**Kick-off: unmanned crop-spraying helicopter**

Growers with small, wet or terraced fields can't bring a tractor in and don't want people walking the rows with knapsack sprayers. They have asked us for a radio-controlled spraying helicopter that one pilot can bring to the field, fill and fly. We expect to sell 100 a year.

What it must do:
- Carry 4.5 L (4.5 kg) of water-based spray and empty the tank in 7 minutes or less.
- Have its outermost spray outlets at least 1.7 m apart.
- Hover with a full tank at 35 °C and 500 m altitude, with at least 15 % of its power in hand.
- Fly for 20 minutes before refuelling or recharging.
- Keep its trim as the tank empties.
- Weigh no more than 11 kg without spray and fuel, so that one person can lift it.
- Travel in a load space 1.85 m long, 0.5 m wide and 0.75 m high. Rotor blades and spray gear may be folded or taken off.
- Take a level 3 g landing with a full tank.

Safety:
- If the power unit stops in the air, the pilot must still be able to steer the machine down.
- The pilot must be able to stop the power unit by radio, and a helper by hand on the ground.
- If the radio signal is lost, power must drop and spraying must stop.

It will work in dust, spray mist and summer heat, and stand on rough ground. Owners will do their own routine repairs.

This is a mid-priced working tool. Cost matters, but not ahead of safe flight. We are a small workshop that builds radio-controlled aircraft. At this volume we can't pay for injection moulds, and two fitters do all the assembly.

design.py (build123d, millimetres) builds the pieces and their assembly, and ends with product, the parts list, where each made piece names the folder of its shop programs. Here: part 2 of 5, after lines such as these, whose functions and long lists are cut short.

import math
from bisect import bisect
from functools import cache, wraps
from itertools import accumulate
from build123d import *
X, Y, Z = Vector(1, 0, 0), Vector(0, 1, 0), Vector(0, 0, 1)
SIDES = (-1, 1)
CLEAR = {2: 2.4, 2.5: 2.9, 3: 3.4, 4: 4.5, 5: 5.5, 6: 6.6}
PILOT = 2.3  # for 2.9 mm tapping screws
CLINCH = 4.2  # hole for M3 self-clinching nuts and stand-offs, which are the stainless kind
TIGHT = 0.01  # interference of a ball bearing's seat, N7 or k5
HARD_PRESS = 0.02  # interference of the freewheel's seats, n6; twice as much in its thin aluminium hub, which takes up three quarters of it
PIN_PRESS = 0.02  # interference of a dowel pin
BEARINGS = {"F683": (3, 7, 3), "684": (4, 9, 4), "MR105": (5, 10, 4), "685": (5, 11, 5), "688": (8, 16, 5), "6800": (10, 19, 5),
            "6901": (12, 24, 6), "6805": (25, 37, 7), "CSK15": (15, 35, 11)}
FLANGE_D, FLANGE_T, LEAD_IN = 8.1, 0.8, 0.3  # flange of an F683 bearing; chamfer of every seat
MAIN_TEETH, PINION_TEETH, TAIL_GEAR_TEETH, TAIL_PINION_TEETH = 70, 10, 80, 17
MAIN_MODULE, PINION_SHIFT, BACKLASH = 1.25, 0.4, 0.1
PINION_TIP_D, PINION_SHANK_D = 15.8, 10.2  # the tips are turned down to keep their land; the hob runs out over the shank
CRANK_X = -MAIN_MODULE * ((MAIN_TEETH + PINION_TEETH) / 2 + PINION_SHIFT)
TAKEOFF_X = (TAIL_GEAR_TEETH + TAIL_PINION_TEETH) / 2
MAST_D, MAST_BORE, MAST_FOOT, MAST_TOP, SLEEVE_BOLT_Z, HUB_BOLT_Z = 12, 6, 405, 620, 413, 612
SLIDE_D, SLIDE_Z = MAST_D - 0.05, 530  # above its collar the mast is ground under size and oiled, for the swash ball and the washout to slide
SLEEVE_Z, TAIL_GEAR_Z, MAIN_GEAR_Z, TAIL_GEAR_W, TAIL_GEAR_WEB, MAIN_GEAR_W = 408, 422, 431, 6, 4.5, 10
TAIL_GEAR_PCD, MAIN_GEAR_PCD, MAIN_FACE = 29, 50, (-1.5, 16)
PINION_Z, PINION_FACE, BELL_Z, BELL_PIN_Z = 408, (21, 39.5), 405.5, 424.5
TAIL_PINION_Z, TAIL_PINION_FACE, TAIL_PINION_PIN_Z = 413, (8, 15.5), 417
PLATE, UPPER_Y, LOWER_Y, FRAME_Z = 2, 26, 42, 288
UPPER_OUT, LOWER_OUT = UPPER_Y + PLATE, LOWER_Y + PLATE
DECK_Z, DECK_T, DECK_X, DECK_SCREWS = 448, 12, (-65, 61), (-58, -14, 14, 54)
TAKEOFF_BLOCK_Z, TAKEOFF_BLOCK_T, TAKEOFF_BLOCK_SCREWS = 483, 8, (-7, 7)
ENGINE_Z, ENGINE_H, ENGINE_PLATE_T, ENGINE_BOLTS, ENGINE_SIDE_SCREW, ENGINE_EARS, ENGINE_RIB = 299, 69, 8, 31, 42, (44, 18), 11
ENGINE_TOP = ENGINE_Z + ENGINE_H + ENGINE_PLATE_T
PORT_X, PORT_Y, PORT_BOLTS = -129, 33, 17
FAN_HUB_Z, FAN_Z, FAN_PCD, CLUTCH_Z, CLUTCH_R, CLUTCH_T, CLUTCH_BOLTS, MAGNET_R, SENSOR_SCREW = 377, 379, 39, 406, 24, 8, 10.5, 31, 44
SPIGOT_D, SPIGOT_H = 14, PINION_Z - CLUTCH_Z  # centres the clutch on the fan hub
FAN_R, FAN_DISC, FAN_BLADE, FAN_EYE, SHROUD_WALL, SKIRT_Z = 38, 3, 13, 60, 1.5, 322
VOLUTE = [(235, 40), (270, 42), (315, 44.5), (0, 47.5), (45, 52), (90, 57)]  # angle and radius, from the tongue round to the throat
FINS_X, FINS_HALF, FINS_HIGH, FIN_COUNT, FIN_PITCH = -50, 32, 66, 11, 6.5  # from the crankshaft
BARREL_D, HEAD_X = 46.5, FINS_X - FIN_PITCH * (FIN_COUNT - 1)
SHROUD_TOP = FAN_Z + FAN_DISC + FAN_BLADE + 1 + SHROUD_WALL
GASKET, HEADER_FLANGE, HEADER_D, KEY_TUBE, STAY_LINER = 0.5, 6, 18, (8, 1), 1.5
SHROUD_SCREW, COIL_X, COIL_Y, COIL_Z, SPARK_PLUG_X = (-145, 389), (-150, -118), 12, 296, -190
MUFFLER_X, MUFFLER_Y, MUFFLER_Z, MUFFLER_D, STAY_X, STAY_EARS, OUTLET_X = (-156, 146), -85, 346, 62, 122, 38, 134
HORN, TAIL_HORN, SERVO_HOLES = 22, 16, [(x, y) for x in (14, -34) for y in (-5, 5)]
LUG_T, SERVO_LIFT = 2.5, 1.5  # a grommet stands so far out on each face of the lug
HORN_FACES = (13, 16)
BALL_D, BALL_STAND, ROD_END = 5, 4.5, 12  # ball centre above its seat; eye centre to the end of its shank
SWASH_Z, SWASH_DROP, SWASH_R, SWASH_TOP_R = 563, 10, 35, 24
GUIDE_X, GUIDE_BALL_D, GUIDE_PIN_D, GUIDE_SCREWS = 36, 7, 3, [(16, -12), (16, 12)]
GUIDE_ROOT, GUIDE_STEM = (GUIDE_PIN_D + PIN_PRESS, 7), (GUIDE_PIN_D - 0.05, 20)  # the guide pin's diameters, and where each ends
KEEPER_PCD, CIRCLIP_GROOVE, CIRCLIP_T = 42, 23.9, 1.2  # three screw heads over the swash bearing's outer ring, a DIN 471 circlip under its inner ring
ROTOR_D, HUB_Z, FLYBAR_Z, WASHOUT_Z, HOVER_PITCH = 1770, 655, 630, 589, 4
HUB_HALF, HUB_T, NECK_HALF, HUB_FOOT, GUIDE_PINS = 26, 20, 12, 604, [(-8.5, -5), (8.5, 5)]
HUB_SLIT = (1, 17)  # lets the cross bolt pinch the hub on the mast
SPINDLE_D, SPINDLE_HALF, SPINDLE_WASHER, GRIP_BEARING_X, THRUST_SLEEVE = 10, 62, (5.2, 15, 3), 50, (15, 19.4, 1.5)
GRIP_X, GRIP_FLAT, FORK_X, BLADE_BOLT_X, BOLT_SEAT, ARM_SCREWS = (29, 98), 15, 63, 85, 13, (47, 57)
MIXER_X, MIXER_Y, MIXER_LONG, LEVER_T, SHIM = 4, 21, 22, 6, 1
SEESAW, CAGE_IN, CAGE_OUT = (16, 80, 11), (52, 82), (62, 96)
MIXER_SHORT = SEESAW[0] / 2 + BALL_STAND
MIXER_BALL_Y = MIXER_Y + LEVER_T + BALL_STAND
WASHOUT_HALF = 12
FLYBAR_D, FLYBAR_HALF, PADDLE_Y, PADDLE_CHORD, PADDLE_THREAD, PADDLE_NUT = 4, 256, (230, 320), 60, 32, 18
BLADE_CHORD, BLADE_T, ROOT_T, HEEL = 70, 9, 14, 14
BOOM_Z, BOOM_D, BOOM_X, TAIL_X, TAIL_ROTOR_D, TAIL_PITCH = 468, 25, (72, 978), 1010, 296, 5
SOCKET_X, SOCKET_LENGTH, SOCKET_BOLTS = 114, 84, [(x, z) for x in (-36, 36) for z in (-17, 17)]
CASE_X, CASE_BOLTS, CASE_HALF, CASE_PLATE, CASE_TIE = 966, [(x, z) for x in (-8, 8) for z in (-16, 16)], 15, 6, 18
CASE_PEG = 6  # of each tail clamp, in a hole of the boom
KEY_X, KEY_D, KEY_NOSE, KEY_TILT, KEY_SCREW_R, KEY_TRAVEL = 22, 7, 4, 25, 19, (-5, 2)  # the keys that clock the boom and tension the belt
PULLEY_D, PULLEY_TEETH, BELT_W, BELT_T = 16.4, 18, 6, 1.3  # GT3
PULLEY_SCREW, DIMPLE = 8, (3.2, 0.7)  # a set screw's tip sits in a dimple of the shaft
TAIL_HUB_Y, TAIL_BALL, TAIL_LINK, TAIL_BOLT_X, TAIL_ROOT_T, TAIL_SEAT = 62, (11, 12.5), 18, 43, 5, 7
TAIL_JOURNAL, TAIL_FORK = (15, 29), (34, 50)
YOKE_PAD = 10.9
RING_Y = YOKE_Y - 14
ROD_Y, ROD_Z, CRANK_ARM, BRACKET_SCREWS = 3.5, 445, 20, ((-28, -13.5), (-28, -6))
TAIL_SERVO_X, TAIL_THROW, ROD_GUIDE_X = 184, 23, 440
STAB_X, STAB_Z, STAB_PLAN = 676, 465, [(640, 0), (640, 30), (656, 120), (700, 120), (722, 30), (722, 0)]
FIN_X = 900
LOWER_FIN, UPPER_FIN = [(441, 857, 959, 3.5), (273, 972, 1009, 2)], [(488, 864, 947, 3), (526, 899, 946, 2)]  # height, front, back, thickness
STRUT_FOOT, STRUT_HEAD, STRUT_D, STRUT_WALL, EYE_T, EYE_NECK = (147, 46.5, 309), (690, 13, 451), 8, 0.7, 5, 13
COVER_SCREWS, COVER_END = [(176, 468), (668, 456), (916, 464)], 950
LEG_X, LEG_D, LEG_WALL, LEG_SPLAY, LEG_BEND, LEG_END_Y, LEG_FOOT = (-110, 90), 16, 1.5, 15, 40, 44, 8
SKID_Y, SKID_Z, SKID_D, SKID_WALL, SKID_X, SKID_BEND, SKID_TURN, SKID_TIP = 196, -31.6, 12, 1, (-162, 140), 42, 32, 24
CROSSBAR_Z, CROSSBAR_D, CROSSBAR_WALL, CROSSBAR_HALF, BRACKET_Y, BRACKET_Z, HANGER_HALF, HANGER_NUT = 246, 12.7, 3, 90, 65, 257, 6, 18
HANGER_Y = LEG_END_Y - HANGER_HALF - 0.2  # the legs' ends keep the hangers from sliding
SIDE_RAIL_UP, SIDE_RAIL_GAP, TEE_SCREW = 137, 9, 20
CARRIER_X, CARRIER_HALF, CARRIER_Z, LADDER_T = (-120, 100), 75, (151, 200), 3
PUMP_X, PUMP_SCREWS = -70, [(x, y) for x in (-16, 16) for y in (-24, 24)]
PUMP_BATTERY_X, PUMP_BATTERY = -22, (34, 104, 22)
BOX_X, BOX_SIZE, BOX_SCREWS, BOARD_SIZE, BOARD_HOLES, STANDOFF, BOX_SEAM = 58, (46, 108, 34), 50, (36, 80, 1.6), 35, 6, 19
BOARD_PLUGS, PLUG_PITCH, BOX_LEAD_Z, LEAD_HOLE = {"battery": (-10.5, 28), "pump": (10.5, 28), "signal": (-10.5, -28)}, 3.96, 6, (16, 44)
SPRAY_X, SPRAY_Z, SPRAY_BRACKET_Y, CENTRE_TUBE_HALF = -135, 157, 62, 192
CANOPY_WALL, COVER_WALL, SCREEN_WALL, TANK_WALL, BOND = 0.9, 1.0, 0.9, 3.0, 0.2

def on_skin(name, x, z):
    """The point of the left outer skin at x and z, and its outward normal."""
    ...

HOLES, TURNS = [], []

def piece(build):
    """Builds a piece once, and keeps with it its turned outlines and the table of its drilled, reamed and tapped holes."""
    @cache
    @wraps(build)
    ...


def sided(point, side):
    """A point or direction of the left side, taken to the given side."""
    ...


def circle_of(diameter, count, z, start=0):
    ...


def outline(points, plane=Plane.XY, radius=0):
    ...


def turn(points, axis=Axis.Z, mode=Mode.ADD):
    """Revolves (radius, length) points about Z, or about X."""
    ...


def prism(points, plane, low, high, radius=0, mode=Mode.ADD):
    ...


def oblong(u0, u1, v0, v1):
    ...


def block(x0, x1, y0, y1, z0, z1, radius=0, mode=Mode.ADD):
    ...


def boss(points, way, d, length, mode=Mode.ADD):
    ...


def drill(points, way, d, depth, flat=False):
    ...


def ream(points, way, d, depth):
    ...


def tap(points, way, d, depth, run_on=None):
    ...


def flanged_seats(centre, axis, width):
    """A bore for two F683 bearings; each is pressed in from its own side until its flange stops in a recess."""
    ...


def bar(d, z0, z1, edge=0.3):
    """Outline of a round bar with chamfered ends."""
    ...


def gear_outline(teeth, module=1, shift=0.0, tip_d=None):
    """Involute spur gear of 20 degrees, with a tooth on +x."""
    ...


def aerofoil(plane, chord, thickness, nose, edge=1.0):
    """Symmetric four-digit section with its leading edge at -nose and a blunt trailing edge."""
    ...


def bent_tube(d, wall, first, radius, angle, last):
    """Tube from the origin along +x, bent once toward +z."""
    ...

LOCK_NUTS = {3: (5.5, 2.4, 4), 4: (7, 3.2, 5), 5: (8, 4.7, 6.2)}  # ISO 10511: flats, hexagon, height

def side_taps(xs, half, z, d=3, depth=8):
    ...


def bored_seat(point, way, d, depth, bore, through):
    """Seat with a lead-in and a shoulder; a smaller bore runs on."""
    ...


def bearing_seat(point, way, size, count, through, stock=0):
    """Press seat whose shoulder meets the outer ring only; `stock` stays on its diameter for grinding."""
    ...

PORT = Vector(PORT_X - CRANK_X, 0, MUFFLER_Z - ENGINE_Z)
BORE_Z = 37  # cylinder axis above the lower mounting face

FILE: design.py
@piece
def make_fan_hub():
    flange, top, spigot = FAN_Z - FAN_HUB_Z, CLUTCH_Z - FAN_HUB_Z, SPIGOT_D / 2 - 0.01
    foot, tip = flange - 5, top + SPIGOT_H - 0.2
    with BuildPart() as p:
        turn([(8, foot), (23, foot), (23, flange), (15.5, flange), (15.5, top - 0.5), (15, top), (spigot, top), (spigot, tip - LEAD_IN), (spigot - LEAD_IN, tip),
              (5.4, tip), (5.4, 18), (3.3, 18), (3.3, 15), (5, 15), (5, LEAD_IN), (5.3, 0), (8, 0)])
        tap(circle_of(FAN_PCD, 4, foot, 45), Z, 3, 6)
        tap(circle_of(2 * CLUTCH_BOLTS, 2, top), -Z, 4, 10)
        tap([(0, 15.5, 10)], -Y, 4, 12)
    return p.part


@piece
def make_fan():
    with BuildPart() as p:
        turn(oblong(15.7, FAN_R, 0, FAN_DISC))
        with BuildSketch(Plane.XY.offset(FAN_DISC)):
            with PolarLocations(FAN_R - 8.2, 8, 15):
                Rectangle(16.5, 1.6, rotation=-25)
        extrude(amount=FAN_BLADE)
        boss(circle_of(FAN_PCD, 4, 0, 45), Z, CLEAR[3], FAN_DISC, Mode.SUBTRACT)
        boss(circle_of(2 * MAGNET_R, 2, 0), Z, 4.2, 2, Mode.SUBTRACT)
    return p.part


@piece
def make_fan_shroud():
    """A volute on the engine plate, which swells through the frames' windows, and a skirt round the fins; about 24 L/s at 10,150 rpm."""
    screw_x, screw_z = SHROUD_SCREW[0] - CRANK_X, SHROUD_SCREW[1] - ENGINE_TOP
    top, floor, hem, post = SHROUD_TOP - ENGINE_TOP, 4.5, SKIRT_Z - ENGINE_TOP, (ENGINE_EARS[0], -ENGINE_EARS[1])
    with BuildPart() as p:
        for out, mode in ((SHROUD_WALL, Mode.ADD), (0, Mode.SUBTRACT)):
            wall, half, front = SHROUD_WALL - out, FINS_HALF + 1.5 + out, FINS_X - FIN_PITCH * FIN_COUNT + 2.5 - out
            with BuildSketch(mode=Mode.PRIVATE) as plan:
                with BuildLine():
                    scroll = Spline(*[(X * (r + out)).rotate(Axis.Z, angle) for angle, r in VOLUTE])
                    duct = Spline(scroll @ 1, (screw_x + 8, half), tangents=(-X, -X))
                    Polyline(duct @ 1, (front, half), (front, -half), (-30, -half), scroll @ 0)
                make_face()
            extrude(Pos(0, 0, floor + wall) * plan.sketch, top - floor - 2 * wall, dir=Z, mode=mode)
            extrude(plan.sketch & outline(oblong(FINS_X - 5, 60, wall + 0.2 - LOWER_Y, LOWER_Y - wall - 0.2)), floor + 2, dir=Z, mode=mode)
            block(front, FINS_X + 0.5, -half, half, hem, floor + 2, mode=mode)
        boss([(0, 0, floor + 4)], Z, FAN_EYE, top, Mode.SUBTRACT)
        prism(oblong(PORT.X - 26, PORT.X + 26, hem - 5, MUFFLER_Z + 15 - ENGINE_TOP), Plane.XZ, -40, 40, 4, Mode.SUBTRACT)
        prism(oblong(-11, 11, hem - 12, ENGINE_Z + BORE_Z + 11 - ENGINE_TOP), Plane.YZ, HEAD_X - 10, HEAD_X, 10, Mode.SUBTRACT)
        block(PORT.X, 0, -40, 40, hem, MUFFLER_Z + 15 - ENGINE_TOP, mode=Mode.SUBTRACT)
        boss([(a * ENGINE_BOLTS, -ENGINE_BOLTS) for a in SIDES], Z, 9.4, 5.4, Mode.SUBTRACT)
        block(40, 52, -5, 5, 0, 2.5, mode=Mode.SUBTRACT)
        boss([post], Z, 6.6, top)
        boss([post], Z, CLEAR[3], top, Mode.SUBTRACT)
        for side in SIDES:
            boss([(screw_x, side * LOWER_Y, screw_z)], -side * Y, 8, 9)
            boss([(screw_x, side * LOWER_Y, screw_z)], -side * Y, PILOT, 10, Mode.SUBTRACT)
    return p.part


@piece
def make_clutch(stock=0):
    """Two shoes on necks of spring temper, at rest. The recess for the hub's spigot and the pilot bearing's seat are ground in one holding."""
    with BuildPart() as p:
        with BuildSketch():
            Circle(CLUTCH_R)
            for start in (0, 180):
                with BuildLine(mode=Mode.PRIVATE) as slit:
                    CenterArc((0, 0), 16.7, start, 160)
                SlotArc(slit.wire(), 3.6, mode=Mode.SUBTRACT)
            with PolarLocations(21.7, 2):
                SlotCenterToCenter(10, 3.8, mode=Mode.SUBTRACT)
            with PolarLocations(18.7, 2, 156):
                Circle(3.9, mode=Mode.SUBTRACT)
        extrude(amount=CLUTCH_T)
        bored_seat((0, 0, 0), Z, SPIGOT_D - stock, SPIGOT_H, 8, SPIGOT_H + 1)
        bearing_seat((0, 0, SPIGOT_H), Z, "685", 1, CLUTCH_T - SPIGOT_H, stock)
        drill(circle_of(2 * CLUTCH_BOLTS, 2, 0), Z, 4.2, CLUTCH_T + 0.5)
    return p.part


@piece
def make_clutch_bell():
    with BuildPart() as p:
        turn([(25.3, 0), (27, 0), (27, 14.5), (26, 15.5), (8, 15.5), (8, 22), (7.5, 22.5), (4.3, 22.5), (4, 22.2), (4, 13), (25, 13), (25, 0.3)])
        drill(circle_of(34, 6, 15.5), -Z, 8, 3)
        ream([(0, 8, BELL_PIN_Z - BELL_Z)], -Y, 3 - PIN_PRESS, 17)
    return p.part


@piece
def make_header():
    """Welded into the muffler; its two screws drop into open slots."""
    can, r = -MUFFLER_Y - MUFFLER_D / 2 - PORT_Y - GASKET, HEADER_D / 2
    with BuildPart() as p:
        turn([(6.5, 0), (25, 0), (25, HEADER_FLANGE), (r + 1, HEADER_FLANGE), (r + 1, can), (r - 0.05, can), (r - 0.05, can + 3.5), (r - 0.5, can + 4), (6.5, can + 4)])
        for side in SIDES:
            block(-26, 26, *sorted((side * 12, side * 26)), 0, HEADER_FLANGE, mode=Mode.SUBTRACT)
        with BuildSketch():
            with PolarLocations(PORT_BOLTS + 5, 2):
                SlotCenterToCenter(10, CLEAR[5])
        extrude(amount=HEADER_FLANGE, mode=Mode.SUBTRACT)
    return p.part


@piece
def make_exhaust_gasket():
    with BuildPart() as p:
        block(-23, 23, -12, 12, 0, GASKET, 3)
        boss([(0, 0)], Z, 13, GASKET, Mode.SUBTRACT)
        boss([(s * PORT_BOLTS, 0) for s in SIDES], Z, CLEAR[5], GASKET, Mode.SUBTRACT)
    return p.part


OUTLET_WAY = Vector(0, -0.5, -math.sqrt(0.75))


@piece
def make_muffler_tube():
    r = MUFFLER_D / 2
    with BuildPart() as p:
        turn(oblong(r - 1, r, *MUFFLER_X), Axis.X)
        drill([(PORT_X, r, 0)], -Y, HEADER_D, 6)
        for side in SIDES:
            drill([(PORT_X + s * PORT_BOLTS, side * r, 0) for s in SIDES], -side * Y, KEY_TUBE[0] + 0.1, 3)
        for way in (Y.rotate(Axis.X, s * 60) for s in SIDES):
            drill([way * r + X * 4], -way, 4, 2)
        drill([OUTLET_WAY * r + X * OUTLET_X], -OUTLET_WAY, 12, 4)
    return p.part


@piece
def make_muffler_cap():
    r = MUFFLER_D / 2
    with BuildPart() as p:
        turn([(r - 2.5, -3), (r - 1.4, -3), (r - 1.15, -2.75), (r - 1.15, 0), (r, 0), (r, 2), (r - 1, 4), (r - 3, 5), (0, 5), (0, 3.5), (r - 4.5, 3.5), (r - 2.5, 1.5)])
    return p.part


@piece
def make_baffle():
    with BuildPart() as p:
        r = MUFFLER_D / 2 - 1.15
        turn([(0, 0), (r - 0.5, 0), (r, 0.5), (r, 8), (r - 2, 8), (r - 2, 2), (0, 2)])
        drill(circle_of(36, 6, 0), Z, 8, 2.5)
    return p.part


@piece
def make_muffler_stub(bore, hole_d, length):
    """Outlet pipe, with a spigot for its hole in the muffler."""
    r = hole_d / 2
    with BuildPart() as p:
        turn([(bore / 2, -4), (r - 0.05, -4), (r - 0.05, 0), (r + 1, 0), (r + 1, length), (bore / 2 + 0.6, length), (bore / 2, length - 0.6)])
    return p.part


@piece
def make_muffler_stay():
    """Grips the can's cooler end through a silicone liner, which keeps the heat from the frame and gives as the can grows by a millimetre."""
    r, foot = MUFFLER_D / 2 + STAY_LINER, -MUFFLER_Y - LOWER_OUT
    with BuildPart() as p:
        with BuildSketch() as plan:
            Circle(r + 2)
            add(outline(oblong(foot - 4, foot, -STAY_EARS - 4.5, STAY_EARS + 4.5)))
            add(outline(oblong(r, foot, -20, 20)))
            add(outline(oblong(0, r, -20, 20)))
            add(outline(oblong(-r - 11, -r, -7, 5)))
            fillet([v for v in plan.vertices() if abs(abs(v.Y) - 20) < 0.1 or abs(math.hypot(v.X, v.Y) - r - 2) < 0.01], 3.2)
            Circle(r, mode=Mode.SUBTRACT)
        extrude(amount=4, both=True)
        drill([(-r - 7, 5, 0)], -Y, CLEAR[3], 4.5)
        tap([(-r - 7, -7, 0)], Y, 3, 7.5)
        block(-r - 12, -r + 1, -0.5, 0.5, -4, 4, mode=Mode.SUBTRACT)
        drill([(foot, s * STAY_EARS, 0) for s in SIDES], -X, CLEAR[3], 4.5)
    return p.part


# ---------------------------------------------------------------- gear train
@piece
def make_pinion():
    low, high = PINION_FACE
    deck, r = DECK_Z - PINION_Z, PINION_SHANK_D / 2
    with BuildPart() as p:
        turn([(0, 0), (2.2, 0), (2.49, 0.3), (2.49, 7.5), (3.7, 7.5), (3.99, 7.8), (3.99, low - 1), (r, low - 1), (r, deck), (4, deck), (4, deck + 9.5), (3.7, deck + 9.8), (0, deck + 9.8)])
        extrude(Plane.XY.offset(low) * gear_outline(PINION_TEETH, MAIN_MODULE, PINION_SHIFT, PINION_TIP_D), high - low, dir=Z)
        ream([(4, 0, BELL_PIN_Z - PINION_Z)], -X, 3 - PIN_PRESS, 9)
        tap([(0, 0, deck + 9.8)], -Z, 4, 9)
    return p.part


@piece
def make_main_gear():
    low, high = MAIN_FACE
    with BuildPart() as p:
        extrude(Plane.XY.offset(low) * gear_outline(MAIN_TEETH, MAIN_MODULE), high - low, dir=Z)
        turn([(0, low), (38.5, low), (37, 4), (20.5, 4), (20.5, MAIN_GEAR_W), (37, MAIN_GEAR_W), (38.5, high), (0, high)], mode=Mode.SUBTRACT)
        drill(circle_of(MAIN_GEAR_PCD, 4, MAIN_GEAR_W), -Z, 3.2, 6.5)
        drill(circle_of(64, 8, MAIN_GEAR_W, 22.5), -Z, 6, 6.5)
    return p.part


@piece
def make_tail_gear():
    with BuildPart() as p:
        extrude(gear_outline(TAIL_GEAR_TEETH), TAIL_GEAR_W, dir=Z)
        turn([(0, 0), (10, 0), (10, TAIL_GEAR_WEB), (19, TAIL_GEAR_WEB), (19, TAIL_GEAR_W), (0, TAIL_GEAR_W)], mode=Mode.SUBTRACT)
        drill(circle_of(TAIL_GEAR_PCD, 4, TAIL_GEAR_WEB, 45), -Z, 3.2, TAIL_GEAR_WEB + 0.5)
        drill(circle_of(56, 6, TAIL_GEAR_W), -Z, 12, TAIL_GEAR_W + 0.5)
    return p.part


@piece
def make_gear_hub():
    with BuildPart() as p:
        turn([(15.5, 0), (20, 0), (20.47, 0.5), (20.47, MAIN_GEAR_W), (29, MAIN_GEAR_W), (29, 14), (17.8, 14), (17.5 - HARD_PRESS, 13.7), (17.5 - HARD_PRESS, 2), (15.5, 2)])
        tap(circle_of(MAIN_GEAR_PCD, 4, 14), -Z, 3, 5)
    return p.part


@piece
def make_drive_sleeve():
    """The tail gear hangs under its flange, so that both gears come off downward and the freewheel stays on."""
    flange, top, journal = TAIL_GEAR_Z + TAIL_GEAR_WEB + 4 - SLEEVE_Z, DECK_Z - SLEEVE_Z, 7.5 + HARD_PRESS / 2
    with BuildPart() as p:
        turn([(0, 0), (9.5, 0), (9.98, 0.5), (9.98, flange - 4), (18.5, flange - 4), (18.5, flange), (9.5, flange), (9.5, 25), (journal, 25), (journal, top - 0.3), (7.2, top), (0, top)])
        ream([(0, 0, top)], -Z, MAST_D + 0.02, top + 1)
        tap(circle_of(TAIL_GEAR_PCD, 4, flange, 45), -Z, 3, 5)
        drill([(0, 10, SLEEVE_BOLT_Z - SLEEVE_Z)], -Y, 4.1, 21)
    return p.part


@piece
def make_mast(slide_d=SLIDE_D):
    r, slide, step, top = MAST_D / 2, slide_d / 2, SLIDE_Z - MAST_FOOT, MAST_TOP - MAST_FOOT
    with BuildPart() as p:
        turn([(MAST_BORE / 2, 0), (r - 0.5, 0), (r, 0.5), (r, step), (slide, step + 0.1), (slide, top - 0.5), (r - 0.5, top), (MAST_BORE / 2, top)])
        drill([(0, r, z - MAST_FOOT) for z in (SLEEVE_BOLT_Z, HUB_BOLT_Z)], -Y, 4.1, MAST_D + 1)
    return p.part


@piece
def make_mast_collar():
    with BuildPart() as p:
        turn([(0, 0), (7.7, 0), (7.7, 1), (11, 1), (11, 8.5), (10.5, 9), (0, 9)])
        ream([(0, 0, 0)], Z, MAST_D + 0.02, 10)
        tap([(0, -11, 5)], Y, 4, 7)
    return p.part


@piece
def make_tail_pinion():
    low, high = TAIL_PINION_FACE
    with BuildPart() as p:
        turn([(0, 0), (5.5, 0), (6, 0.5), (6, low), (0, low)])
        extrude(Plane.XY.offset(low) * gear_outline(TAIL_PINION_TEETH), high - low, dir=Z)
        ream([(0, 0, 0)], Z, 5.02, high + 1)
        ream([(0, 6, TAIL_PINION_PIN_Z - TAIL_PINION_Z)], -Y, 2 - PIN_PRESS, 13)
    return p.part


@piece
def make_takeoff_shaft():
    with BuildPart() as p:
        turn(bar(5, 0, TAKEOFF_BLOCK_Z + 6 - TAIL_PINION_Z))
        ream([(0, 2.5, TAIL_PINION_PIN_Z - TAIL_PINION_Z)], -Y, 2, 6)
        drill([(2.5, 0, BOOM_Z + PULLEY_SCREW - TAIL_PINION_Z)], -X, *DIMPLE)
    return p.part


@piece
def make_pulley():
    r = PULLEY_D / 2
    with BuildPart() as p:
        turn([(2.5, -4.5), (10.5, -4.5), (10.5, -3.5), (r, -3.5), (r, 3.5), (10.5, 3.5), (10.5, 4.5), (6.5, 4.5), (6.5, 11), (2.5, 11)])
        boss(circle_of(PULLEY_D - 0.5, PULLEY_TEETH, -3.5), Z, 1.8, 7, Mode.SUBTRACT)
        boss([(0, 0, PULLEY_SCREW)], X, 3, 7, Mode.SUBTRACT)
    return p.part


@piece
def make_belt():
    """Twisted a quarter turn between the pulleys; its teeth are left off"""
    span, r = TAIL_X - TAKEOFF_X, PULLEY_D / 2 + 0.02
    with BuildPart() as p:
        strands = [outline(oblong(*sorted((s * r, s * (r + BELT_T))), -BELT_W / 2, BELT_W / 2), Plane.YZ).face() for s in SIDES]
        revolve(strands[1], Axis.Z, 180)
        for strand in strands:
            loft([Pos(span * k / 8, 0, 0) * Rot(-90 * k / 8, 0, 0) * strand for k in range(9)])
        revolve(Pos(span, 0, 0) * Rot(-90, 0, 0) * strands[0], Axis((span, 0, 0), Y), 180)
    return p.part


# ---------------------------------------------------------------- swashplate and rotor head
SWASH_WAYS = [X.rotate(Axis.Z, angle) for angle in (180, -60, 60)]


@piece
def make_swash_ball():
    """Inner ring of a GE12C spherical bearing, ISO 12240-1."""
    with BuildPart() as p:
        Sphere(9)
        block(-9, 9, -9, 9, -5, 5, mode=Mode.INTERSECT)
        boss([(0, 0, -5)], Z, MAST_D, 10, Mode.SUBTRACT)
    return p.part


@piece
def make_swash_race():
    with BuildPart() as p:
        boss([(0, 0, -3.5)], Z, 22, 7)
        Sphere(9.04, mode=Mode.SUBTRACT)
    return p.part


@piece
def make_swash_inner():
    r, race, journal, groove, collar = SWASH_TOP_R - BALL_STAND, 11 - TIGHT, 12.5 + TIGHT / 2, CIRCLIP_GROOVE / 2, -13.1 - CIRCLIP_T
    with BuildPart() as p:
        turn([(10, -16), (12.2, -16), (journal, -15.7), (journal, collar), (groove, collar), (groove, -13), (journal, -13), (journal, -6),
              (14.2, -6), (14.2, -3), (r, -3), (r, 3), (r - 0.5, 3.5), (11.3, 3.5), (race, 3.2), (race, -3.5), (10, -3.5)])
        for point in circle_of(2 * r, 4, 0):
            tap([point], -point, 2, 5.5)
    return p.part


@piece
def make_circlip():
    r = CIRCLIP_GROOVE / 2
    with BuildPart() as p:
        turn(oblong(r, r + 3, 0, CIRCLIP_T))
        boss([(r + 2, s * 3.2) for s in SIDES], Z, 4.2, CIRCLIP_T)
        boss([(r + 2, s * 3.2) for s in SIDES], Z, 2, CIRCLIP_T, Mode.SUBTRACT)
        block(0, r + 5, -1, 1, 0, CIRCLIP_T, mode=Mode.SUBTRACT)
    return p.part


@piece
def make_swash_outer():
    reach, rim = SWASH_R - BALL_STAND, KEEPER_PCD / 2 + 2.8
    with BuildPart() as p:
        with BuildSketch() as plan:
            Circle(rim)
            with PolarLocations(reach / 2, 3, 60):
                RectangleRounded(reach, 7, 1)
            with Locations((14, 0)):
                RectangleRounded(28, 7, 1)
            fillet([v for v in plan.vertices() if abs(math.hypot(v.X, v.Y) - rim) < 0.01], 3.5)
        extrude(amount=-8.5)
        bearing_seat((0, 0, 0), -Z, "6805", 1, 8.5)
        for way in SWASH_WAYS:
            tap([way * reach - Z * 4], -way, 2, 6)
        tap(circle_of(KEEPER_PCD, 3, 0, 30), -Z, 3, 9.5)
        ream([(28, 0, -4)], -X, GUIDE_PIN_D, 7.5)
    return p.part


@piece
def make_swash_guide():
    with BuildPart() as p:
        block(12, GUIDE_X + 4, -16, 16, 0, 4, 2)
        prism([(-11, 0), (11, 0), (6.5, 54), (-6.5, 54)], Plane.YZ, GUIDE_X - 4, GUIDE_X + 4)
        prism(oblong(-2.2, 2.2, 12, 70), Plane.YZ, GUIDE_X - 4, GUIDE_X + 4, 2, Mode.SUBTRACT)  # from below the track's floor, so that no thin skin stays
        boss([(GUIDE_X, 0, 14)], Z, GUIDE_BALL_D + 0.25, 50, Mode.SUBTRACT)
        boss(GUIDE_SCREWS, Z, CLEAR[3], 4, Mode.SUBTRACT)
    return p.part


@piece
def make_guide_ball():
    with BuildPart() as p:
        Sphere(GUIDE_BALL_D / 2)
        boss([(0, 0, -GUIDE_BALL_D / 2)], Z, GUIDE_PIN_D, GUIDE_BALL_D, Mode.SUBTRACT)
    return p.part


@piece
def make_guide_pin(stem_d=GUIDE_STEM[0]):
    """Pressed into the still ring; the guide ball slides on its thinner end."""
    root, step, stem, end = GUIDE_ROOT[0] / 2, GUIDE_ROOT[1], stem_d / 2, GUIDE_STEM[1]
    with BuildPart() as p:
        turn([(0, 0), (root - 0.3, 0), (root, 0.3), (root, step), (stem, step + 0.1), (stem, end - 0.3), (stem - 0.3, end), (0, end)])
    return p.part


@piece
def make_washout_base():
    h = WASHOUT_HALF
    with BuildPart() as p:
        block(-h, h, -h, h, -6, 6, 8)
        ream([(0, 0, 6)], -Z, MAST_D + 0.02, 13)
        drill([(x, y, 6) for x, y in GUIDE_PINS], -Z, 2.15, 12.5)
        side_taps([0], h, 0, 3, 7)
    return p.part


def lever(left, right):
    """Lever blank along x, held between the flanges of its two bearings."""
    with BuildSketch(mode=Mode.PRIVATE) as plan:
        add(outline([(left, -3), (0, -5.8), (right, -3), (right, 3), (0, 5.8), (left, 3)]))
        fillet(plan.vertices().group_by(Axis.X)[1], 6)
        fillet(plan.vertices().group_by(Axis.X)[0] + plan.vertices().group_by(Axis.X)[-1], 1)
    extrude(plan.sketch, LEVER_T, dir=Z)
    flanged_seats((0, 0, LEVER_T / 2), Z, LEVER_T)


@piece
def make_washout_arm():
    with BuildPart() as p:
        lever(-CAGE_OUT[0] / 2, SWASH_TOP_R + 4)
        tap([(SWASH_TOP_R, 0, LEVER_T)], -Z, 3, LEVER_T + 1)
        tap([(-CAGE_OUT[0] / 2, 0, LEVER_T / 2)], X, 2, 6)
    return p.part


@piece
def make_radius_link():
    with BuildPart() as p:
        prism(oblong(-3.5, 3.5, -13, 3.5), Plane.XY, -2.9, 2.9, 1.5)
        boss([(0, 0, 2.9)], Z, 6.6, 10)
        ream([(0, 0, 12.9)], -Z, 4, 16.5)
        tap([(0, -13, 0)], Y, 2.5, 7)
    return p.part


@piece
def make_mixing_lever():
    balls = (-MIXER_SHORT - MIXER_X, MIXER_LONG - MIXER_X)
    with BuildPart() as p:
        lever(balls[0] - 3, balls[1] + 3)
        tap([(x, 0, LEVER_T) for x in balls], -Z, 2, LEVER_T + 1)
    return p.part


@piece
def make_head_hub():
    foot, pivot = HUB_FOOT - HUB_Z, FLYBAR_Z - HUB_Z
    half = [(NECK_HALF, foot), (NECK_HALF, -14), (HUB_HALF, -11), (HUB_HALF, 11)]
    with BuildPart() as p:
        prism(half + [(-x, z) for x, z in half[::-1]], Plane.XZ, -HUB_T / 2, HUB_T / 2)
        across = p.edges().filter_by(Axis.Y).group_by(Axis.Z)
        fillet(across[1], 5.5)
        fillet(p.edges().filter_by(Axis.Y).group_by(Axis.Z)[-1], 2)
        prism(oblong(-SEESAW[0] / 2 - SHIM, SEESAW[0] / 2 + SHIM, pivot - 10, pivot + 10), Plane.XZ, -HUB_T / 2, HUB_T / 2, 3.2, Mode.SUBTRACT)
        drill([(HUB_HALF, 0, 0)], -X, 11, 2 * HUB_HALF + 1)
        for side in SIDES:
            drill([(side * HUB_HALF, 0, 0)], -side * X, 16, 8, flat=True)
        ream([(0, 0, foot)], Z, SLIDE_D + 0.02, 18)
        block(-NECK_HALF, NECK_HALF, -HUB_SLIT[0] / 2, HUB_SLIT[0] / 2, foot, foot + HUB_SLIT[1], mode=Mode.SUBTRACT)
        flanged_seats((0, 0, pivot), X, 2 * NECK_HALF)
        ream([(x, y, foot) for x, y in GUIDE_PINS], Z, 2 - PIN_PRESS, 7)
        drill([(0, HUB_T / 2, HUB_BOLT_Z - HUB_Z)], -Y, 4.1, HUB_T + 0.5)
        tap([(0, 0, 11)], -Z, 3, 7)
    return p.part


@piece
def make_head_button():
    with BuildPart() as p:
        turn([(1.7, 0), (6, 0), (8, 3), (16, 4), (16, 5.5), (10, 7), (3.25, 7), (3.25, 3), (1.7, 3)])
    return p.part


@piece
def make_spindle():
    with BuildPart() as p:
        turn(bar(SPINDLE_D, -SPINDLE_HALF, SPINDLE_HALF, 0.5))
        for side in SIDES:
            tap([(0, 0, side * SPINDLE_HALF)], -side * Z, 5, 12)
    return p.part


@piece
def make_grip_spacer():
    with BuildPart() as p:
        turn([(5.05, 0), (7.7, 0), (7.7, 2), (6.3, 2), (6.3, GRIP_X[0] - HUB_HALF), (5.05, GRIP_X[0] - HUB_HALF)])
    return p.part


@piece
def make_main_grip():
    """A bearing goes in from each end, up to the web between them; the thrust bearing lies outboard of both."""
    (x0, x1), (_, outside, width) = GRIP_X, BEARINGS["6800"]
    seat, relief, mouth = (outside - TIGHT) / 2, outside / 2 + LEAD_IN, GRIP_BEARING_X + width
    with BuildPart() as p:
        turn([(relief, x0), (12, x0), (13, x0 + 1), (13, x0 + 11), (16, x0 + 14), (16, FORK_X), (13.5, x1 - 2), (12, x1), (relief + 0.5, x1), (relief, x1 - 0.5),
              (relief, mouth + LEAD_IN), (seat, mouth), (seat, GRIP_BEARING_X), (8, GRIP_BEARING_X), (8, x0 + width), (seat, x0 + width), (seat, x0 + LEAD_IN)], Axis.X)
        block(x0, x1, -20, -GRIP_FLAT, -10, 10, mode=Mode.SUBTRACT)
        prism(oblong(FORK_X, x1 + 10, -ROOT_T / 2, ROOT_T / 2), Plane.XZ, -20, 20, mode=Mode.SUBTRACT)
        drill([(BLADE_BOLT_X, 0, 15)], -Z, 5.1, 31)
        for side in SIDES:
            drill([(BLADE_BOLT_X, 0, side * 15)], -side * Z, 12, 15 - BOLT_SEAT, flat=True)
        tap([(x, -GRIP_FLAT, 0) for x in ARM_SCREWS], Y, 3, 8.5)
    return p.part


@piece
def make_pitch_arm():
    with BuildPart() as p:
        block(MIXER_X - 4.5, ARM_SCREWS[1] + 4.5, -4, 4, 0, 5, 3.5)
        drill([(x, 0, 5) for x in ARM_SCREWS], -Z, 3.1, 5.5)
        tap([(MIXER_X, 0, 5)], -Z, 3, 6)
    return p.part


@piece
def make_seesaw():
    x, y, z = (size / 2 for size in SEESAW)
    with BuildPart() as p:
        block(-x, x, -y, y, -z, z, 3)
        for side in SIDES:
            tap([(side * x, side * MIXER_BALL_Y, 0)], -side * X, 2, 6.3)
            tap([(side * x, 0, 0)], -side * X, 3, 6.6)
        for side in SIDES:
            bearing_seat((0, side * y, 0), -side * Y, "684", 1, y + 4)
    return p.part


CAGE_SCREW_Y = (CAGE_IN[1] + CAGE_OUT[1]) / 4

@piece
def make_flybar_cage():
    with BuildPart() as p:
        with BuildSketch(Plane.XY.offset(-3.5)):
            RectangleRounded(*CAGE_OUT, 12)
            RectangleRounded(*CAGE_IN, 6, mode=Mode.SUBTRACT)
        extrude(amount=7)
        boss([(0, s * CAGE_SCREW_Y, 3.5) for s in SIDES], Z, 6.6, 2.5)
        ream([(0, CAGE_OUT[1] / 2, 0)], -Y, FLYBAR_D + 0.02, 8)
        ream([(0, -CAGE_OUT[1] / 2, 0)], Y, FLYBAR_D + 0.02, 8)
        tap([(0, s * CAGE_SCREW_Y, 6) for s in SIDES], -Z, 3, 5.5, 0.8)
        for side in SIDES:
            tap([(side * CAGE_OUT[0] / 2, 0, 0)], -side * X, 2, 6)
    return p.part


@piece
def make_wire(d, length):
    with BuildPart() as p:
        turn(bar(d, 0, length))
    return p.part


@piece
def make_paddle():
    """Clamped on the flybar between a lock nut in its window and a nut at its root."""
    span = PADDLE_Y[1] - PADDLE_Y[0]
    with BuildPart() as p:
        extrude(aerofoil(Plane.YZ, PADDLE_CHORD, 8.5, 16), span, dir=X)
        prism([(0, -20), (span, -20), (span, 36), (span - 14, 46), (10, 46), (0, 30)], Plane.XY, -6, 6, mode=Mode.INTERSECT)
        boss([(0, 0, 0)], X, FLYBAR_D + 0.15, FLYBAR_HALF - PADDLE_Y[0], Mode.SUBTRACT)
        flats, _, high = LOCK_NUTS[FLYBAR_D]
        block(PADDLE_NUT, PADDLE_NUT + high + 0.2, -flats / 2 - 0.05, flats / 2 + 0.05, -6, 6, mode=Mode.SUBTRACT)
    return p.part


BLADE_LENGTH, BLADE_NOSE, BLADE_NECK = ROTOR_D / 2 - BLADE_BOLT_X, 20, (36, 100)


@piece
def make_main_blade():
    """An 800 mm composite blade with the usual 14 mm root, bushed for M5; its round heel lets it fold."""
    start, full = BLADE_NECK
    front, back = -BLADE_NOSE - 2, BLADE_CHORD - BLADE_NOSE + 2
    with BuildPart() as p:
        extrude(aerofoil(Plane.YZ.offset(start), BLADE_CHORD, BLADE_T, BLADE_NOSE), BLADE_LENGTH - start, dir=X)
        prism([(start, 1 - HEEL), (full, front), (BLADE_LENGTH - 24, front), (BLADE_LENGTH, -4), (BLADE_LENGTH, back), (full, back), (start, HEEL - 1)], Plane.XY, -8, 8, mode=Mode.INTERSECT)
        root = [(0, ROOT_T / 2), (start, ROOT_T / 2), (full, 2.5)]
        prism(root + [(x, -z) for x, z in root[::-1]], Plane.XZ, -HEEL, HEEL)
        boss([(0, 0, -ROOT_T / 2)], Z, 2 * HEEL, ROOT_T)
        boss([(0, 0, -ROOT_T / 2)], Z, 5.1, ROOT_T, Mode.SUBTRACT)
    return p.part


# ---------------------------------------------------------------- tail
STRUT = Vector(STRUT_HEAD) - Vector(STRUT_FOOT)
STRUT_LEAN = math.degrees(math.asin(-STRUT.Y / STRUT.length))
STRUT_LENGTH = round(STRUT.length - 2 * EYE_NECK - 0.1, 1)
CRANK_PIVOT = Vector(TAIL_X - CRANK_ARM, RING_Y, ROD_Z)
TAIL_ROD_LENGTH = CRANK_PIVOT.X - TAIL_SERVO_X - 12
SKIN_GAP = 0.15
KEY_WAY = Y.rotate(Axis.X, KEY_TILT)


@piece
def make_tube(d, wall, length):
    with BuildPart() as p:
        turn(oblong(d / 2 - wall, d / 2, 0, length), Axis.X)
    return p.part


@piece
def make_boom():
    r = BOOM_D / 2
    with BuildPart() as p:
        turn(oblong(r - 0.8, r, 0, BOOM_X[1] - BOOM_X[0]), Axis.X)
        for side in SIDES:
            drill([X * (SOCKET_X + KEY_X - BOOM_X[0]) + KEY_WAY * side * r], -side * KEY_WAY, KEY_NOSE, 2)
            drill([(CASE_X - BOOM_X[0], side * r, 0)], -side * Y, CASE_PEG, 2)
    return p.part


@piece
def make_boom_key():
    """A barrel nut whose nose sits in the boom; its screw draws it back along the socket's slot."""
    r, nose, top = BOOM_D / 2, KEY_NOSE / 2 - 0.03, KEY_SCREW_R + 4
    with BuildPart() as p:
        turn([(0, r - 1.3), (nose - 0.3, r - 1.3), (nose, r - 1), (nose, r), (KEY_D / 2, r), (KEY_D / 2, top - 0.3), (KEY_D / 2 - 0.3, top), (0, top)])
        tap([(KEY_D / 2, 0, KEY_SCREW_R)], -X, 3, KEY_D + 1)
    return p.part


def boom_half(length, high, wide, bolts):
    """One half of a split boom clamp, on +y."""
    prism(oblong(-length / 2, length / 2, -high / 2, high / 2), Plane.XZ, -wide, -0.4, 3)
    boss([(-length / 2, 0, 0)], X, BOOM_D, length, Mode.SUBTRACT)
    boss([(x, 0, z) for x, z in bolts], Y, CLEAR[3], wide, Mode.SUBTRACT)


@piece
def make_boom_socket():
    with BuildPart() as p:
        boom_half(SOCKET_LENGTH, 44, UPPER_Y, SOCKET_BOLTS)
        block(-29, 29, 15, 40, -22, 22, 3, Mode.SUBTRACT)
        for side in SIDES:
            block(-29, 29, 0, 20, *sorted((side * 15, side * 23)), mode=Mode.SUBTRACT)
        guide, r = Plane((KEY_X, 0, 0), x_dir=X, z_dir=KEY_WAY), KEY_D / 2 + 0.1
        prism(oblong(KEY_TRAVEL[0] - r - 6, 8, -r - 2, r + 2), guide, BOOM_D / 2 + 0.5, KEY_SCREW_R + 4)
        prism(oblong(KEY_TRAVEL[0] - r, KEY_TRAVEL[1] + r, -r, r), guide, 10, 32, 3, Mode.SUBTRACT)
        boss([KEY_WAY * KEY_SCREW_R], X, 3.2, SOCKET_LENGTH / 2, Mode.SUBTRACT)
    return p.part


@piece
def make_tail_clamp():
    with BuildPart() as p:
        boom_half(24, 39.5, CASE_HALF, CASE_BOLTS)
        boss([(0, BOOM_D / 2 - 1.6, 0)], Y, CASE_PEG - 0.15, 3)
    return p.part


def cover_stalks(screw, origin_x):
    """Two posts from the boom out to the cover, with pilot holes square to its skin."""
    point, normal = on_skin("cover", *screw)
    for side in SIDES:
        end = sided(point - normal * (COVER_WALL + SKIN_GAP), side) - (origin_x, 0, BOOM_Z)
        boss([end], -sided(normal, side), 7, abs(end.Y) - 6)
        boss([end], -sided(normal, side), PILOT, 9.5, Mode.SUBTRACT)


def pinch_collar(x0, x1, screw_x, up):
    """Slit collar on the boom; `up` points at its slit, which a tapping screw closes."""
    plane = Plane((0, 0, 0), x_dir=X, z_dir=up)
    boss([(x0, 0, 0)], X, BOOM_D + 6, x1 - x0)
    prism(oblong(screw_x - 5, screw_x + 5, -4, 9), plane, 11, 22)
    boss([plane.from_local_coords((screw_x, 0, 18.5))], plane.y_dir, PILOT, 9, Mode.SUBTRACT)
    boss([plane.from_local_coords((screw_x, 0, 18.5))], -plane.y_dir, 3.2, 4, Mode.SUBTRACT)
    prism(oblong(x0, x1, -0.5, 0.5), plane, 0, 23, mode=Mode.SUBTRACT)
    boss([(x0 - 60, 0, 0)], X, BOOM_D + 0.1, x1 - x0 + 120, Mode.SUBTRACT)


TAIL_SERVO_Y = ROD_Y - HORN_FACES[0] + BALL_STAND


@piece
def make_tail_servo_mount():
    z = ROD_Z - TAIL_HORN - BOOM_Z
    face = TAIL_SERVO_Y - SERVO_LIFT
    with BuildPart() as p:
        prism(oblong(-19, 39, z - 13, -8), Plane.XZ, -face, 6 - face, 3)
        prism(oblong(-10.4, 30.4, z - 10.4, z + 10.4), Plane.XZ, 0, 20, 1, Mode.SUBTRACT)
        prism(oblong(-8, 28, z + 13.5, -17), Plane.XZ, 0, 20, 3, Mode.SUBTRACT)
        cover_stalks(COVER_SCREWS[0], TAIL_SERVO_X)
        pinch_collar(-16, -2, -9, Z)
        pinch_collar(22, 36, 29, Z)
        boss([(-u, face, z + v) for u, v in SERVO_HOLES], -Y, 1.7, 6, Mode.SUBTRACT)
    return p.part


@piece
def make_rod_guide():
    """Halves the tail rod's longest span, against buckling."""
    z = ROD_Z - BOOM_Z
    with BuildPart() as p:
        prism(oblong(ROD_Y - 4.5, ROD_Y + 4.5, z - 5, -10), Plane.YZ, -2, 2, 2)
        pinch_collar(-6, 6, 0, Z)
        boss([(-2, ROD_Y, z - 0.2)], X, 4, 4, Mode.SUBTRACT)
    return p.part


@piece
def make_stabiliser():
    plan = [(x - STAB_X, y) for x, y in STAB_PLAN[1:-1]]
    lug_x, lug_y, z = STRUT_HEAD[0] - STAB_X, STRUT_HEAD[1] - EYE_T / 2, STAB_Z - BOOM_Z
    with BuildPart() as p:
        prism(plan + [(x, -y) for x, y in plan[::-1]], Plane.XY, z - 1.1, z + 1.1, 8)
        fillet(p.faces().filter_by(Plane.XY).edges(), 0.8)
        block(lug_x - 6, lug_x + 6, -lug_y, lug_y, ROD_Z - BOOM_Z - 5, -8)
        cover_stalks(COVER_SCREWS[1], STAB_X)
        pinch_collar(-14, 22, 4, Z)
        boss([(lug_x, -lug_y, STRUT_HEAD[2] - BOOM_Z)], Y, CLEAR[3], 2 * lug_y, Mode.SUBTRACT)
        boss([(0, ROD_Y, ROD_Z - BOOM_Z - 0.4)], X, 5.4, 30, Mode.SUBTRACT)
    return p.part


@piece
def make_fin():
    with BuildPart() as p:
        for rows in (LOWER_FIN, UPPER_FIN):
            for z, front, back, thick in rows:
                with BuildSketch(Plane.XY.offset(z - BOOM_Z)):
                    with Locations(((front + back) / 2 - FIN_X, 0)):
                        SlotOverall(back - front, thick)
            loft()
        block(-26, 26, -2, 2, LOWER_FIN[0][0] - BOOM_Z, UPPER_FIN[0][0] - BOOM_Z)
        boss([(-26, ROD_Y, ROD_Z - BOOM_Z)], X, 8.4, 12)
        boss([(6, 0, 0)], X, BOOM_D + 6, 20)
        cover_stalks(COVER_SCREWS[2], FIN_X)
        pinch_collar(-26, -2, -14, -Y)
        boss([(-50, ROD_Y, ROD_Z - BOOM_Z)], X, 5.4, 110, Mode.SUBTRACT)
    return p.part


@piece
def make_tail_plate():
    """Both sides alike; the bearing seat faces inward."""
    half = [(-43, 12), (-40, 21), (-22, 18), (2, 11), (25, 4)]
    with BuildPart() as p:
        prism(half + [(x, -y) for x, y in half[::-1]], Plane.XY, 0, CASE_PLATE, 4)
        boss([(-16, 0, 0)], Z, 15, CASE_PLATE, Mode.SUBTRACT)
        bearing_seat((0, 0, 0), Z, "685", 1, CASE_PLATE)
        drill([(CASE_X + x - TAIL_X, z, 0) for x, z in CASE_BOLTS[2:]] + [(CASE_TIE, 0, 0)], Z, 3.2, CASE_PLATE + 0.5)
        tap([(x, -z, 0) for x, z in BRACKET_SCREWS], Z, 2.5, CASE_PLATE + 1)
    return p.part


@piece
def make_crank_bracket():
    y0, low = CASE_HALF + CASE_PLATE, ROD_Z + LEVER_T / 2 + SHIM - BOOM_Z
    with BuildPart() as p:
        prism([(-31.5, low), (-15.5, low), (-15.5, low + 7), (-24, low + 12), (-24, -2.5), (-31.5, -2.5)], Plane.XZ, -y0 - 14, -y0)
        fillet(p.edges().filter_by(Axis.Y).sort_by_distance((-24, y0 + 7, low + 12))[0], 4)
        drill([(x, y0 + 14, z) for x, z in BRACKET_SCREWS], -Y, 2.7, 14.5)
        tap([(-CRANK_ARM, RING_Y, low)], Z, 3, 5.5)
    return p.part


@piece
def make_bell_crank():
    reach = RING_Y - ROD_Y - BALL_STAND
    with BuildPart() as p:
        with BuildSketch(Plane.XY.offset(-LEVER_T / 2)) as plan:
            add(outline([(-3, -reach), (3, -reach), (4.5, -4.5), (CRANK_ARM + 5, -3.5), (CRANK_ARM + 5, 3.5), (-6, 6)]))
            fillet([v for v in plan.vertices() if math.hypot(v.X, v.Y) < 10], 4.5)
        extrude(amount=LEVER_T, dir=Z)
        with BuildSketch():
            with Locations((CRANK_ARM + 0.4, 0)):
                SlotCenterToCenter(1.4, 3.1)
        extrude(amount=LEVER_T, both=True, mode=Mode.SUBTRACT)
        flanged_seats((0, 0, 0), Z, LEVER_T)
        tap([(0, -reach, 0)], Y, 2, 6)
    return p.part


SLIDER_THREAD = (8, 0.75, 12.5, 20.5)  # diameter, pitch, from, to


@piece
def make_pitch_sleeve():
    end = SLIDER_THREAD[3]
    with BuildPart() as p:
        turn([(0, 0), (5.2, 0), (5.2, 1.5), (4, 1.5), (4, end - 0.5), (3.5, end), (0, end)])
        ream([(0, 0, end)], -Z, 5.04, end + 1)
    return p.part


@piece
def make_pitch_ring():
    with BuildPart() as p:
        turn([(6.5, -3.5), (13, -3.5), (13, 3), (8.3, 3), (8 - TIGHT / 2, 2.7), (8 - TIGHT / 2, -2.5), (6.5, -2.5)])
        ream([(13, 0, 0)], -X, 3 - PIN_PRESS, 6)
    return p.part


@piece
def make_pitch_yoke():
    x = TAIL_BALL[0]
    half = [(x + 3.5, YOKE_PAD), (x - 3.5, YOKE_PAD), (-7, 4.5), (-x - 3.5, -4.5)]
    with BuildPart() as p:
        prism(half + [(-u, -v) for u, v in half], Plane.XZ, -2.5, 2.5, 1)
        boss([(0, -2.5, 0)], Y, SLIDER_THREAD[0], 5, Mode.SUBTRACT)
        HOLES.append({"at": (0, 2.5, 0), "along": (0, -1, 0), "d": 7.25, "depth": 8, "tap": SLIDER_THREAD[0], "tap_depth": 6.5, "pitch": SLIDER_THREAD[1]})
        for side in SIDES:
            tap([(side * x, 0, side * YOKE_PAD)], -side * Z, 2, 5)
    return p.part


@piece
def make_tail_hub():
    start, end = TAIL_JOURNAL
    half = [(7, 6), (6, 7), (3.25, 7), (3.25, start), (2.5, start), (2.5, end - 0.3), (2.2, end), (0, end)]
    with BuildPart() as p:
        turn([(r, -z) for r, z in half[::-1]] + half)
        ream([(0, 7, 0)], -Y, 5.02, 15)
        tap([(7, 0, 0)], -X, 3, 6)
        for side in SIDES:
            tap([(0, 0, side * end)], -side * Z, 3, 8)
    return p.part


@piece
def make_tail_shaft():
    start = CASE_HALF + CASE_PLATE
    with BuildPart() as p:
        turn(bar(5, 0, start + TAIL_HUB_Y + 7))
        drill([(0, -2.5, start + y) for y in (PULLEY_SCREW, TAIL_HUB_Y)], Y, *DIMPLE)
    return p.part


@piece
def make_tail_grip():
    """The bore steps down, so that each bearing has a short seat and a shoulder of its own."""
    (start, end), (floor, mouth) = TAIL_FORK, TAIL_JOURNAL
    inner, outer = ((BEARINGS[size][1] - TIGHT) / 2 for size in ("MR105", "685"))
    chamber = (floor + BEARINGS["MR105"][2], mouth - BEARINGS["685"][2])
    with BuildPart() as p:
        turn([(3.75, 7.5), (7.5, 7.5), (8, 8), (8, end - 1), (7, end), (5.9, end), (5.6, end - LEAD_IN), (5.6, mouth + LEAD_IN), (outer, mouth),
              (outer, chamber[1]), (5.1, chamber[1]), (5.1, chamber[0] + LEAD_IN), (inner, chamber[0]), (inner, floor), (3.75, floor)], Axis.X)
        block(start, end + 1, -TAIL_ROOT_T / 2, TAIL_ROOT_T / 2, -9, 9, mode=Mode.SUBTRACT)
        drill([(TAIL_BOLT_X, 8, 0)], -Y, 3.1, 17)
        for side in SIDES:
            drill([(TAIL_BOLT_X, side * 8, 0)], -side * Y, 9, 8 - TAIL_SEAT, flat=True)
        tap([(TAIL_BALL[0], 0, 8)], -Z, 2, 5.5)
    return p.part


@piece
def make_tail_blade():
    """A 105 mm carbon blade with the usual 5 mm root, bushed for M3."""
    length = TAIL_ROTOR_D / 2 - TAIL_BOLT_X
    with BuildPart() as p:
        extrude(aerofoil(Plane.YZ.offset(10), 30, 3.6, 9), length - 10, dir=X)
        prism([(10, -6), (26, -10), (length - 6, -10), (length, -3), (length, 22), (32, 22), (10, 6)], Plane.XY, -4, 4, mode=Mode.INTERSECT)
        boss([(0, 0, -TAIL_ROOT_T / 2)], Z, 14, TAIL_ROOT_T)
        root = [(0, TAIL_ROOT_T / 2), (14, TAIL_ROOT_T / 2), (30, 1)]
        prism(root + [(x, -z) for x, z in root[::-1]], Plane.XZ, -6.5, 6.5)
        boss([(0, 0, TAIL_ROOT_T / 2)], -Z, 3.1, TAIL_ROOT_T, Mode.SUBTRACT)
    return p.part


@piece
def make_strut_eye():
    way = X.rotate(Axis.Y, STRUT_LEAN)
    with BuildPart() as p:
        block(-4.5, EYE_NECK - 2, -4.2, 4.2, -EYE_T / 2, EYE_T / 2, 4)
        boss([way * (EYE_NECK - 4)], way, STRUT_D + 1, 4)
        boss([way * EYE_NECK], way, STRUT_D - 2 * STRUT_WALL - 0.15, 16)
        boss([(0, 0, -EYE_T / 2)], Z, CLEAR[3], EYE_T, Mode.SUBTRACT)
    return p.part


# ---------------------------------------------------------------- landing gear
SPLAY = math.radians(LEG_SPLAY)
LEG_TURN = 90 - LEG_SPLAY
LEG_KNEE = LEG_BEND * math.tan(math.radians(LEG_TURN / 2))
LEG_TOP = SKID_Y - (CROSSBAR_Z - SKID_Z) * math.tan(SPLAY) - LEG_KNEE - LEG_END_Y
LEG_SHANK = (CROSSBAR_Z - SKID_Z) / math.cos(SPLAY) - LEG_KNEE - LEG_FOOT
SIDE_RAIL_LENGTH = LEG_X[1] - LEG_X[0] - 2 * SIDE_RAIL_GAP


@piece
def make_leg():
    foot = Vector(SKID_Y - LEG_END_Y, 0, CROSSBAR_Z - SKID_Z)
    up, inward = Vector(-math.sin(SPLAY), 0, -math.cos(SPLAY)), Vector(-math.cos(SPLAY), 0, math.sin(SPLAY))
    with BuildPart() as p:
        bent_tube(LEG_D, LEG_WALL, LEG_TOP, LEG_BEND, LEG_TURN, LEG_SHANK)
        drill([(BRACKET_Y - LEG_END_Y, 0, -LEG_D / 2)], Z, 4.2, LEG_D + 1)
        drill([foot + up * h + inward * LEG_D / 2 for h in (TEE_SCREW, SIDE_RAIL_UP)], -inward, 3.2, LEG_D + 1)
    return p.part


@piece
def make_skid(side):
    way = Vector(0, side * math.cos(SPLAY), -math.sin(SPLAY))
    with BuildPart() as p:
        bent_tube(SKID_D, SKID_WALL, SKID_X[1] - SKID_X[0], SKID_BEND, SKID_TURN, SKID_TIP)
        drill([X * (SKID_X[1] - x) + way * SKID_D / 2 for x in LEG_X], -way, 3.2, SKID_D + 1)
    return p.part


@piece
def make_tube_plug(d, wall, head):
    r, grip = d / 2, d / 2 - wall + 0.04
    with BuildPart() as p:
        turn([(0, -8), (grip - 0.44, -8), (grip, -7), (grip, 0), (r, 0), (r, head / 2), (r - head / 2, head), (0, head)])
    return p.part


@piece
def make_side_rail():
    with BuildPart() as p:
        turn(oblong(SKID_D / 2 - SKID_WALL, SKID_D / 2, 0, SIDE_RAIL_LENGTH), Axis.X)
        inset = TEE_SCREW - SIDE_RAIL_GAP
        drill([(x, 0, SKID_D / 2) for x in (inset, SIDE_RAIL_LENGTH - inset)], -Z, 3.2, SKID_D + 1)
    return p.part


TEE_HALF, TEE_SEAT, CLAMP_HALF = 11, 10, BRACKET_Z - CROSSBAR_Z


@piece
def make_tee(through, socket, floor):
    """Tube fitting: one tube passes along x, the other ends in the socket on +y; both are bolted through."""
    r = through / 2 + 3
    with BuildPart() as p:
        prism([(-18, -r), (18, -r), (18, 4), (11, 28), (-11, 28), (-18, 4)], Plane.XY, -TEE_HALF, TEE_HALF, 3)
        prism(oblong(-r + 0.3, 40, -TEE_HALF, TEE_HALF), Plane.YZ, -20, 20, r - 2, Mode.INTERSECT)
        boss([(-20, 0, 0)], X, through + 0.2, 40, Mode.SUBTRACT)
        boss([(0, floor, 0)], Y, socket + 0.2, 30, Mode.SUBTRACT)
        boss([(0, y, -TEE_HALF) for y in (0, TEE_SCREW)], Z, CLEAR[3], 2 * TEE_HALF, Mode.SUBTRACT)
        for side in SIDES:
            boss([(0, y, side * TEE_SEAT) for y in (0, TEE_SCREW)], side * Z, 9.5, TEE_HALF, Mode.SUBTRACT)
    return p.part


@piece
def make_crossbar():
    bore = CROSSBAR_D / 2 - CROSSBAR_WALL
    with BuildPart() as p:
        turn([(bore, -CROSSBAR_HALF), *bar(CROSSBAR_D, -CROSSBAR_HALF, CROSSBAR_HALF, 1)[1:-1], (bore, CROSSBAR_HALF)])
        drill([(CROSSBAR_D / 2, 0, s * BRACKET_Y) for s in SIDES], -X, 4.2, CROSSBAR_D + 1)
    return p.part


@piece
def make_leg_clamp():
    h = CLAMP_HALF
    with BuildPart() as p:
        prism([(-17, h), (-17, 0), (-8, -h), (8, -h), (17, 0), (17, h)], Plane.XZ, -11, 11, 2)
        boss([(0, -11, 0)], Y, LEG_D + 0.2, 22, Mode.SUBTRACT)
        boss([(0, 0, -h)], Z, CLEAR[4], 2 * h, Mode.SUBTRACT)
    return p.part


@piece
def make_leg_bracket():
    high = FRAME_Z - BRACKET_Z
    with BuildPart() as p:
        prism([(-15, 0), (15, 0), (13, 20), (7, high), (-7, high), (-13, 20)], Plane.XZ, -5, 5, 2)
        drill([(0, 5, 18)], -Y, 10, 10.5)
        tap([(0, 0, 0)], Z, 4, 16)
        tap([(0, 0, high)], -Z, 4, 9.5)
    return p.part


# ---------------------------------------------------------------- sprayer
CARRIER_TOP = CARRIER_Z[1]
CARRIER_DEPTH = CARRIER_Z[1] - CARRIER_Z[0]
HANGERS = [(x, s * HANGER_Y) for x in LEG_X for s in SIDES]
CARRIER_HOLES = ([(x, y, CLEAR[3]) for x, y in HANGERS] + [(PUMP_X + x, y, CLEAR[3]) for x, y in PUMP_SCREWS]
                 + [(BOX_X, s * BOX_SCREWS, CLEAR[3]) for s in SIDES] + [(BOX_X, s * BOARD_HOLES, CLINCH) for s in SIDES] + [(*LEAD_HOLE, 9)])
CARRIER_SLOTS = [(*sorted((PUMP_BATTERY_X + s * (PUMP_BATTERY[0] / 2 - 1), PUMP_BATTERY_X + s * (PUMP_BATTERY[0] / 2 + 2))), -9, 9) for s in SIDES]
CARRIER_VENTS = [(-98, -46, -64, -35), (-98, -46, 35, 64), (2, 30, -58, 30)]  # in the top, beside pump and battery
SPRAY_EYE, SPRAY_BRACKET_Z, HOSE_Z, PUMP_PORTS, PUMP_NOSE = (-8.5, 11.5), (174, 188), 178, (-17, 0, 17), 28
CARRIER_FRONT_HOLES = [(s * SPRAY_BRACKET_Y, z, CLEAR[3]) for s in SIDES for z in SPRAY_BRACKET_Z] + [(y, HOSE_Z, 12) for y in PUMP_PORTS]
CORNER_RELIEF = 4


@piece
def make_hanger():
    """Its screw comes from below into a captive nut, so the crossbar has no hole where it is bent most."""
    drop, (flats, _, high) = CROSSBAR_Z - CARRIER_TOP - LADDER_T, LOCK_NUTS[3]
    with BuildPart() as p:
        prism([(-10, 10), (-10, -6), (-6.5, -HANGER_NUT - 5), (6.5, -HANGER_NUT - 5), (10, -6), (10, 10)], Plane.XZ, -HANGER_HALF, HANGER_HALF, 4)
        boss([(0, 0, -drop)], Z, 11, drop)
        boss([(0, -HANGER_HALF, 0)], Y, CROSSBAR_D + 0.2, 2 * HANGER_HALF, Mode.SUBTRACT)
        boss([(0, 0, -drop)], Z, CLEAR[3], drop, Mode.SUBTRACT)
        block(-10, 10, -flats / 2 - 0.1, flats / 2 + 0.1, -HANGER_NUT, high + 0.3 - HANGER_NUT, mode=Mode.SUBTRACT)
    return p.part


@piece
def make_carrier_frame():
    with BuildPart() as p:
        block(CARRIER_X[0] + 3, CARRIER_X[1] - 3, -CARRIER_HALF + 1, CARRIER_HALF - 1, 0, LADDER_T, 4)
        block(LEG_X[0] + 7, LEG_X[1] - 7, -CARRIER_HALF + 8, CARRIER_HALF - 8, 0, LADDER_T, 6, Mode.SUBTRACT)
        boss(HANGERS, Z, CLEAR[3], LADDER_T, Mode.SUBTRACT)
    return p.part
